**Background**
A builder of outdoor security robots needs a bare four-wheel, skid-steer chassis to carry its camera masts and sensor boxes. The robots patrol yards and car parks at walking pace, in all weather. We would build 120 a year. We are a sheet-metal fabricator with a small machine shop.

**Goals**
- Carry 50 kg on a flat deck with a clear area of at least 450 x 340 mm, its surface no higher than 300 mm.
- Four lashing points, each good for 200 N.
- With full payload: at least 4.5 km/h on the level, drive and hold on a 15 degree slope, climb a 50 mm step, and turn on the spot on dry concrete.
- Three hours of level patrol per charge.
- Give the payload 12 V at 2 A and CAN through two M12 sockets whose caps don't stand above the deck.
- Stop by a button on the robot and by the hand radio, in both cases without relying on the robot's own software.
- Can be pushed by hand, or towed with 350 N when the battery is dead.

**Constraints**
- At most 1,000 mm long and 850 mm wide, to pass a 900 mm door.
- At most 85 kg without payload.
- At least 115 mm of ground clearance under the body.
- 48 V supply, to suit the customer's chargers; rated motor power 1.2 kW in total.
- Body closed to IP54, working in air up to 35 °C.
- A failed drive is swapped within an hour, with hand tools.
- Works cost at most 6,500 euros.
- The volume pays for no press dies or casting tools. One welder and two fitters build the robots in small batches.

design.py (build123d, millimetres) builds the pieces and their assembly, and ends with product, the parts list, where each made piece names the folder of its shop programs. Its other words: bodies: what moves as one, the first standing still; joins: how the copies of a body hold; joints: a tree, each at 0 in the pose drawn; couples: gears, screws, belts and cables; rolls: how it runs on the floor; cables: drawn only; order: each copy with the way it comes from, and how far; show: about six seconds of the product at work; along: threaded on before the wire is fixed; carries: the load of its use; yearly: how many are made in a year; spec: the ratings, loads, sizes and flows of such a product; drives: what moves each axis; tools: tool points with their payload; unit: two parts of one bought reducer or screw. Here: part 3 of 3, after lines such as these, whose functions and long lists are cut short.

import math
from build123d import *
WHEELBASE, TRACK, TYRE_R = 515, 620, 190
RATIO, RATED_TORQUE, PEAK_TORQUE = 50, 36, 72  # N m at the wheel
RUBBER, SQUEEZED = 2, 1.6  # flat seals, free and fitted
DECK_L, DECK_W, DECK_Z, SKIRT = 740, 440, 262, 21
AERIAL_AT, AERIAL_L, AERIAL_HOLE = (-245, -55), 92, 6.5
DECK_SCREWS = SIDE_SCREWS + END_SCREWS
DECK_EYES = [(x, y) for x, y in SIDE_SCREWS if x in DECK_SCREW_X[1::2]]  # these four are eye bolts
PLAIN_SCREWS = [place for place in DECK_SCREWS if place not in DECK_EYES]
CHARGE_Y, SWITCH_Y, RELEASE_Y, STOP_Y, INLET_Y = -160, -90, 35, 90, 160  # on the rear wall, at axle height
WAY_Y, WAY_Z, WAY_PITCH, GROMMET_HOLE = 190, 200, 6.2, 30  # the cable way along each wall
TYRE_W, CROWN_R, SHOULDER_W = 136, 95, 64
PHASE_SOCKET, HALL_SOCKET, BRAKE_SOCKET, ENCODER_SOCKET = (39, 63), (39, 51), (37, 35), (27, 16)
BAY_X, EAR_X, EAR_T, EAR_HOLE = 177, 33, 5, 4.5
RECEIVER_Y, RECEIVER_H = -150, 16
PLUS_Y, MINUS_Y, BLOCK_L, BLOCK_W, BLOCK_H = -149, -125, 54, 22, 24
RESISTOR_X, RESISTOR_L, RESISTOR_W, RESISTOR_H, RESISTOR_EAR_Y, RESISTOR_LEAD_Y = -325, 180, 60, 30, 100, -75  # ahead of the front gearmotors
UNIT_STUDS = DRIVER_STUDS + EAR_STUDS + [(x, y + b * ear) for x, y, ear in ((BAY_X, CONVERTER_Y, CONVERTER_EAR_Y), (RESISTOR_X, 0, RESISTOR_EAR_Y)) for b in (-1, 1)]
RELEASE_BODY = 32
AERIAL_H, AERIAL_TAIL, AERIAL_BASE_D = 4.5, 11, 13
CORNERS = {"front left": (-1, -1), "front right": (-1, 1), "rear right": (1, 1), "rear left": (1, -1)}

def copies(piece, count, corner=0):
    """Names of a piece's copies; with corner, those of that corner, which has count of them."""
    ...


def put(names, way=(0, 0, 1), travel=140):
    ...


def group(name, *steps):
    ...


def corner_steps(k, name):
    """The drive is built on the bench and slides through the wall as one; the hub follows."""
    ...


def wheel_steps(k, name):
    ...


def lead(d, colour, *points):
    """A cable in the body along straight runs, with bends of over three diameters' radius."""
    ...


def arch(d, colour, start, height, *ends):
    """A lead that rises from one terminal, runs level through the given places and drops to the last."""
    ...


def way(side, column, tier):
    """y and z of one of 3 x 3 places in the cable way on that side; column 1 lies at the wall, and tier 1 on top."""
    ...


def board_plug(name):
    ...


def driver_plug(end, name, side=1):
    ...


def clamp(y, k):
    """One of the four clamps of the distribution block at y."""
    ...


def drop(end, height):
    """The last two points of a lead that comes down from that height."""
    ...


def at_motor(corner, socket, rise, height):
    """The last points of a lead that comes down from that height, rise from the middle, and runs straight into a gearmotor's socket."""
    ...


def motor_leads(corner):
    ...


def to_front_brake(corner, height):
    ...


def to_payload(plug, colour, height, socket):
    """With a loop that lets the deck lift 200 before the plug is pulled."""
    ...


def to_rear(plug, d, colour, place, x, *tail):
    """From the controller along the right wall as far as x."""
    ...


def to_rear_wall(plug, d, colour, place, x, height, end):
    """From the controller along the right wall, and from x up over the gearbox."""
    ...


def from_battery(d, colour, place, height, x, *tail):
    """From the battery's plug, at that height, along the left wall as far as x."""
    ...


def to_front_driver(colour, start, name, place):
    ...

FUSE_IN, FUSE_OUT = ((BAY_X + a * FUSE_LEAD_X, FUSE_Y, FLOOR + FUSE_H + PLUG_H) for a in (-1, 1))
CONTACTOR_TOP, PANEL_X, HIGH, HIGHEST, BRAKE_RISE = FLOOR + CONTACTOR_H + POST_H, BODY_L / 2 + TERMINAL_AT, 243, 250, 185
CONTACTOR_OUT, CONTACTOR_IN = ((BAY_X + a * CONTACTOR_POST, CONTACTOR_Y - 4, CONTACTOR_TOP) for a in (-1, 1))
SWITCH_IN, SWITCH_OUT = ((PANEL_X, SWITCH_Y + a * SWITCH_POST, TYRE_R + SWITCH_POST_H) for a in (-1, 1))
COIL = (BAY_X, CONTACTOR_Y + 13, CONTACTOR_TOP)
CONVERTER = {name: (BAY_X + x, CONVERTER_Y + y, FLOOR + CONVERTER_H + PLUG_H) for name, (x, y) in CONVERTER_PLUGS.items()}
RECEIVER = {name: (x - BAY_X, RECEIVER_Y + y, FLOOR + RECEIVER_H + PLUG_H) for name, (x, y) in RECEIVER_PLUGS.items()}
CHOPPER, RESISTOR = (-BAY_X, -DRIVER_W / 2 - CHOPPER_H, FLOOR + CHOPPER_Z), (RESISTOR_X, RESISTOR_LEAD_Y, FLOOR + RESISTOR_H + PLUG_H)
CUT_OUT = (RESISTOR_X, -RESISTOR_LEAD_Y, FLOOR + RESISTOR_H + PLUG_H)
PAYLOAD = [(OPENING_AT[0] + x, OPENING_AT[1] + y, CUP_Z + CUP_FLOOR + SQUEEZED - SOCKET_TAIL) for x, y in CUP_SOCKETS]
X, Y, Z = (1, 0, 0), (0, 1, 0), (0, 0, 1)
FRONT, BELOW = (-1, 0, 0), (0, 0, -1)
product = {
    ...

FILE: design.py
    # Rails
    #   48 V, 30 A rated and 60 A peak: battery, 50 A slow fuse, main switch, contactor, plus block, drivers, minus block; 6 mm2, and 4 mm2 to each driver.
    #     Over 55 V the front driver's chopper puts the braking power into the resistor: 1.2 kW for a stop, and 310 W down 15 degrees at full speed with a full pack.
    #   12 V, 10 A: the converter, fed from behind the main switch; it supplies the controller and, through a 3 A fuse, the payload socket.
    #   5 V, 0.2 A, by a step-down converter on the controller, for the receiver and the 3.3 V of the logic. Each driver gives 5 V to its Hall sensors and encoders.
    # The stop has two channels in two leads; each alone opens the contactor and closes the brakes, without software.
    #   First, 12 V, 2.7 A: 4 A fuse, the button's first contact, the plus of the contactor's coil and of the four brakes.
    #   Second, 12 V, 25 mA: 0.5 A fuse, the button's second contact, release switch, the receiver's stop relay, the braking resistor's thermal cut-out, then both drivers' enable inputs and the transistor in the return of coil and brakes.
    #   So the hand radio stops it from afar. The controller reads both channels and the contactor's mirror contact, and won't start again if they disagree.
    # The release switch: RUN; PUSH, which opens the brakes from the converter with the stop pressed or the controller dead; TOW, which opens them from 12 V at the inlet. Both break the second channel.
    # Outputs and inputs
    #   Each motor: one channel of its axle's driver, 7.5 A rated and 15 A peak, by an orange lead of 3 x 1.5 mm2; Hall sensors with thermistor, and encoder, by two grey leads to the same driver.
    #   Brakes (0.6 A each) and contactor coil (0.35 A, with the mirror contact): transistor outputs of the controller, by black leads.
    #   Drivers (with their enable) and payload: CAN from the controller, by violet leads, terminated in the two drivers. Receiver: the controller's serial input. Charge socket: the battery's charge port.
    # The 48 V rail runs in single cores; every other lead holds all the cores of its circuit. The battery is plugged in last, after the fuse.
    # Leads end in ferrules at the blocks, in angled lugs under boots at contactor and main switch, and in keyed plugs elsewhere; lugs, boots and plugs are left out
    "cables": [
        from_battery(6, "red", (-1, 0), 194, 124, *drop(FUSE_IN, WAY_Z)),
        from_battery(6, "black", (0, 1), 201, 140, *drop(clamp(MINUS_Y, 0), WAY_Z + WAY_PITCH)),
        from_battery(5, "grey", (1, 1), 213, 185, (213, way(-1, 1, 1)[0], HIGH), *drop((PANEL_X, CHARGE_Y, TYRE_R + 10), HIGH)),
        arch(6, "red", FUSE_OUT, HIGH, SWITCH_IN),
        arch(6, "red", SWITCH_OUT, HIGH, (CONTACTOR_IN[0], CONTACTOR_IN[1] - 3, CONTACTOR_TOP)),
        arch(6, "red", CONTACTOR_OUT, 226, clamp(PLUS_Y, 3)),
        arch(5, "red", clamp(PLUS_Y, 0), HIGH, driver_plug(1, "plus")),
        arch(5, "black", clamp(MINUS_Y, 1), HIGH, driver_plug(1, "minus")),
        to_front_driver("red", clamp(PLUS_Y, 1), "plus", (0, -1)),
        to_front_driver("black", clamp(MINUS_Y, 2), "minus", (1, 0)),
        lead(5, "white", CHOPPER, (CHOPPER[0], -122, CHOPPER[2]), (CHOPPER[0], -122, HIGHEST), *drop(RESISTOR, HIGHEST)),
        arch(4, "yellow", board_plug("cut-out"), HIGH, (RESISTOR_X, 126), CUT_OUT),  # over the gearbox, beside the connector cup
        arch(5, "red", (CONTACTOR_IN[0] + 3, CONTACTOR_IN[1] + 3, CONTACTOR_TOP), 226, (201, -40), CONVERTER["plus"]),
        arch(5, "black", clamp(MINUS_Y, 3), 212, (208, -85), CONVERTER["minus"]),
        to_rear("supply", 4, "red", (-1, -1), CONVERTER["out"][0], *drop(CONVERTER["out"], 220)),
        to_rear_wall("first stop", 4, "yellow", (1, 1), 186, HIGHEST, (PANEL_X + 10, STOP_Y, TYRE_R + 10)),
        to_rear_wall("second stop", 4, "yellow", (1, 0), 192, HIGH, (PANEL_X, STOP_Y, TYRE_R + 10)),
        to_rear_wall("release", 7, "blue", (0, 0), 186, HIGH, (PANEL_X, RELEASE_Y, TYRE_R + RELEASE_BODY / 2)),
        lead(4, "blue", (PANEL_X + 12, INLET_Y, TYRE_R - 10), (PANEL_X + 12, INLET_Y, 150), *drop((PANEL_X + 12, RELEASE_Y, TYRE_R - RELEASE_BODY / 2), 150)),
        to_rear("rear left brake", 4, "black", (-1, 0), BRAKE_RISE, *at_motor("rear left", BRAKE_SOCKET, BRAKE_RISE, HIGH)),
        to_rear("rear right brake", 4, "black", (0, -1), BRAKE_RISE, *at_motor("rear right", BRAKE_SOCKET, BRAKE_RISE, 224)),
        to_rear("coil", 4, "black", (-1, 1), 150, (150, way(1, -1, 1)[0], HIGHEST), *drop(COIL, HIGHEST)),
        to_rear("rear bus", 4, "violet", (0, 1), BAY_X, *drop(driver_plug(1, "bus"), HIGH)),
        to_front_brake("front left", 229), to_front_brake("front right", 223),
        arch(4, "violet", board_plug("front bus"), HIGH, driver_plug(-1, "bus")),
        arch(4, "grey", board_plug("receiver"), 216, (-204, -110), RECEIVER["out"]),
        to_payload("payload power", "red", 197, PAYLOAD[0]),
        to_payload("payload bus", "violet", 202, PAYLOAD[1]),
        arch(2.8, "black", (*AERIAL_AT, DECK_Z + SQUEEZED - AERIAL_TAIL), 238, (-290, AERIAL_AT[1]), (-290, RECEIVER_Y), RECEIVER["aerial"]),  # with a loop too
        *(cable for name in CORNERS for cable in motor_leads(name)),
    ],
    "order": [
        {"put": ["Tub-1"]},
        put("Cross member-1", FRONT, 270), put("Cross member-2", X, 270),
        put("Front wall-1", FRONT, 40), put("Rear wall-1", X, 40), put("Tow lug-1", X, 20),
        *(put(f"Drive plate-{k + 1}", (0, side, 0), 20) for k, (_, side) in enumerate(CORNERS.values())),
        *({"put": copies("Press nut", 4, k), "path": [[0, -side * 45, 0], [0, 0, 140]]} for k, (_, side) in enumerate(CORNERS.values())),
        put(copies("Strap stud", 4) + copies("Unit stud", len(UNIT_STUDS)) + copies("Board stud", 4), BELOW, 30),
        put(copies("Rivet nut", len(DECK_SCREWS)), travel=30),
        put(copies("Grommet", 2), FRONT, 20), put(copies("Grommet", 2, 1), X, 20), put("Cable clip-1", Y, 40), put("Cable clip-2", (0, -1, 0), 40),
        put("Drain grommet-1"),
        {"put": ["Brake resistor-1"], "path": [[0, 0, 25], [30, 0, 0], [0, 0, 120]]},
        put([*copies("Motor driver", 2), "Contactor-1", "Minus block-1", "Plus block-1", "Converter-1", "Receiver-1"]),
        {"put": ["Fuse holder-1"], "path": [[0, 0, 65], [0, 10, 0], [0, 0, 75]]}, put(copies("Unit nut", len(UNIT_STUDS))), put("Fuse-1"),
        put(copies("Board spacer", 4)), {"put": ["Controller board-1"], "path": [[0, 0, 45], [0, -10, 0], [0, 0, 80]]}, put(copies("Board screw", 4)),
        *(step for n, name in enumerate(("Stop button", "Charge socket", "Release inlet"), 1) for step in (
            group(name, {"put": [f"{name}-1"]}, put(f"Panel seal-{n}", FRONT, 60)), put(f"@{name}", X, 60), put(f"Panel nut-{n}", FRONT, 60))),
        *(step for n, name in enumerate(("Main switch", "Release switch"), 4) for step in (
            group(name, {"put": [f"{name}-1"]}, put(f"Panel seal-{n}", X, 40)), {"put": [f"@{name}"], "path": [[-62, 0, 0], [0, 0, 140]]}, put(f"Panel nut-{n}", X, 40))),
        *(step for k, name in enumerate(CORNERS) for step in corner_steps(k, name)),
        put("Battery tray-1"), put("Battery pad-1"), put("Battery-1"),
        *(step for n in (1, 2) for step in (group(f"strap {n}", {"put": [f"Battery strap-{n}"]}, put(f"Strap pad-{n}", BELOW, 110)), put(f"@strap {n}"))),
        put(copies("Strap nut", 4)),
        *(step for k, name in enumerate(CORNERS) for step in wheel_steps(k, name)),
        put("Deck gasket-1"),
        group("cup", {"put": ["Connector cup-1"]}, put(copies("Socket seal", 2), travel=30), put(copies("Payload socket", 2), travel=50), put(copies("Socket nut", 2), BELOW, 30),
              put("Drain pipe-1", BELOW, 20), put("Cup gasket-1", travel=10)),
        group("deck", {"put": ["Deck-1"]}, put("@cup", BELOW, 30), put(copies("Cup screw", 4), travel=20), put("Aerial seal-1", travel=10), put(["Aerial foot-1", "Aerial whip-1"], travel=20), put("Aerial nut-1", BELOW, 30)),
        put("@deck", travel=170), put(copies("Deck washer", len(DECK_SCREWS))), put(copies("Deck screw", len(PLAIN_SCREWS))),
        *(step for n in range(1, len(DECK_EYES) + 1) for step in (group(f"eye {n}", {"put": [f"Eye bolt-{n}"]}, put(f"Eye nut-{n}", BELOW, 30)), put(f"@eye {n}", travel=30))),
    ],
    "show": [
        {"move": {"roll": 900}, "seconds": 2},
        {"move": {"roll": -300}, "seconds": 2.5},
        {"move": {"roll": 0}, "seconds": 1.5},
    ],
    "spec": {"size": [WHEELBASE + 2 * TYRE_R, TRACK + TYRE_W, 2 * TYRE_R], "grams": 70000, "volts": 48, "watts": 1200, "ip": 54,
             "loads": [{"joint": "front left wheel", "newton_metres": PEAK_TORQUE}, {"on": "Tow lug-1", "newtons": 350, "way": [1, 0, 0]}, {"on": "Eye bolt-1", "newtons": 200, "way": [1, 0, 0]}]},
}
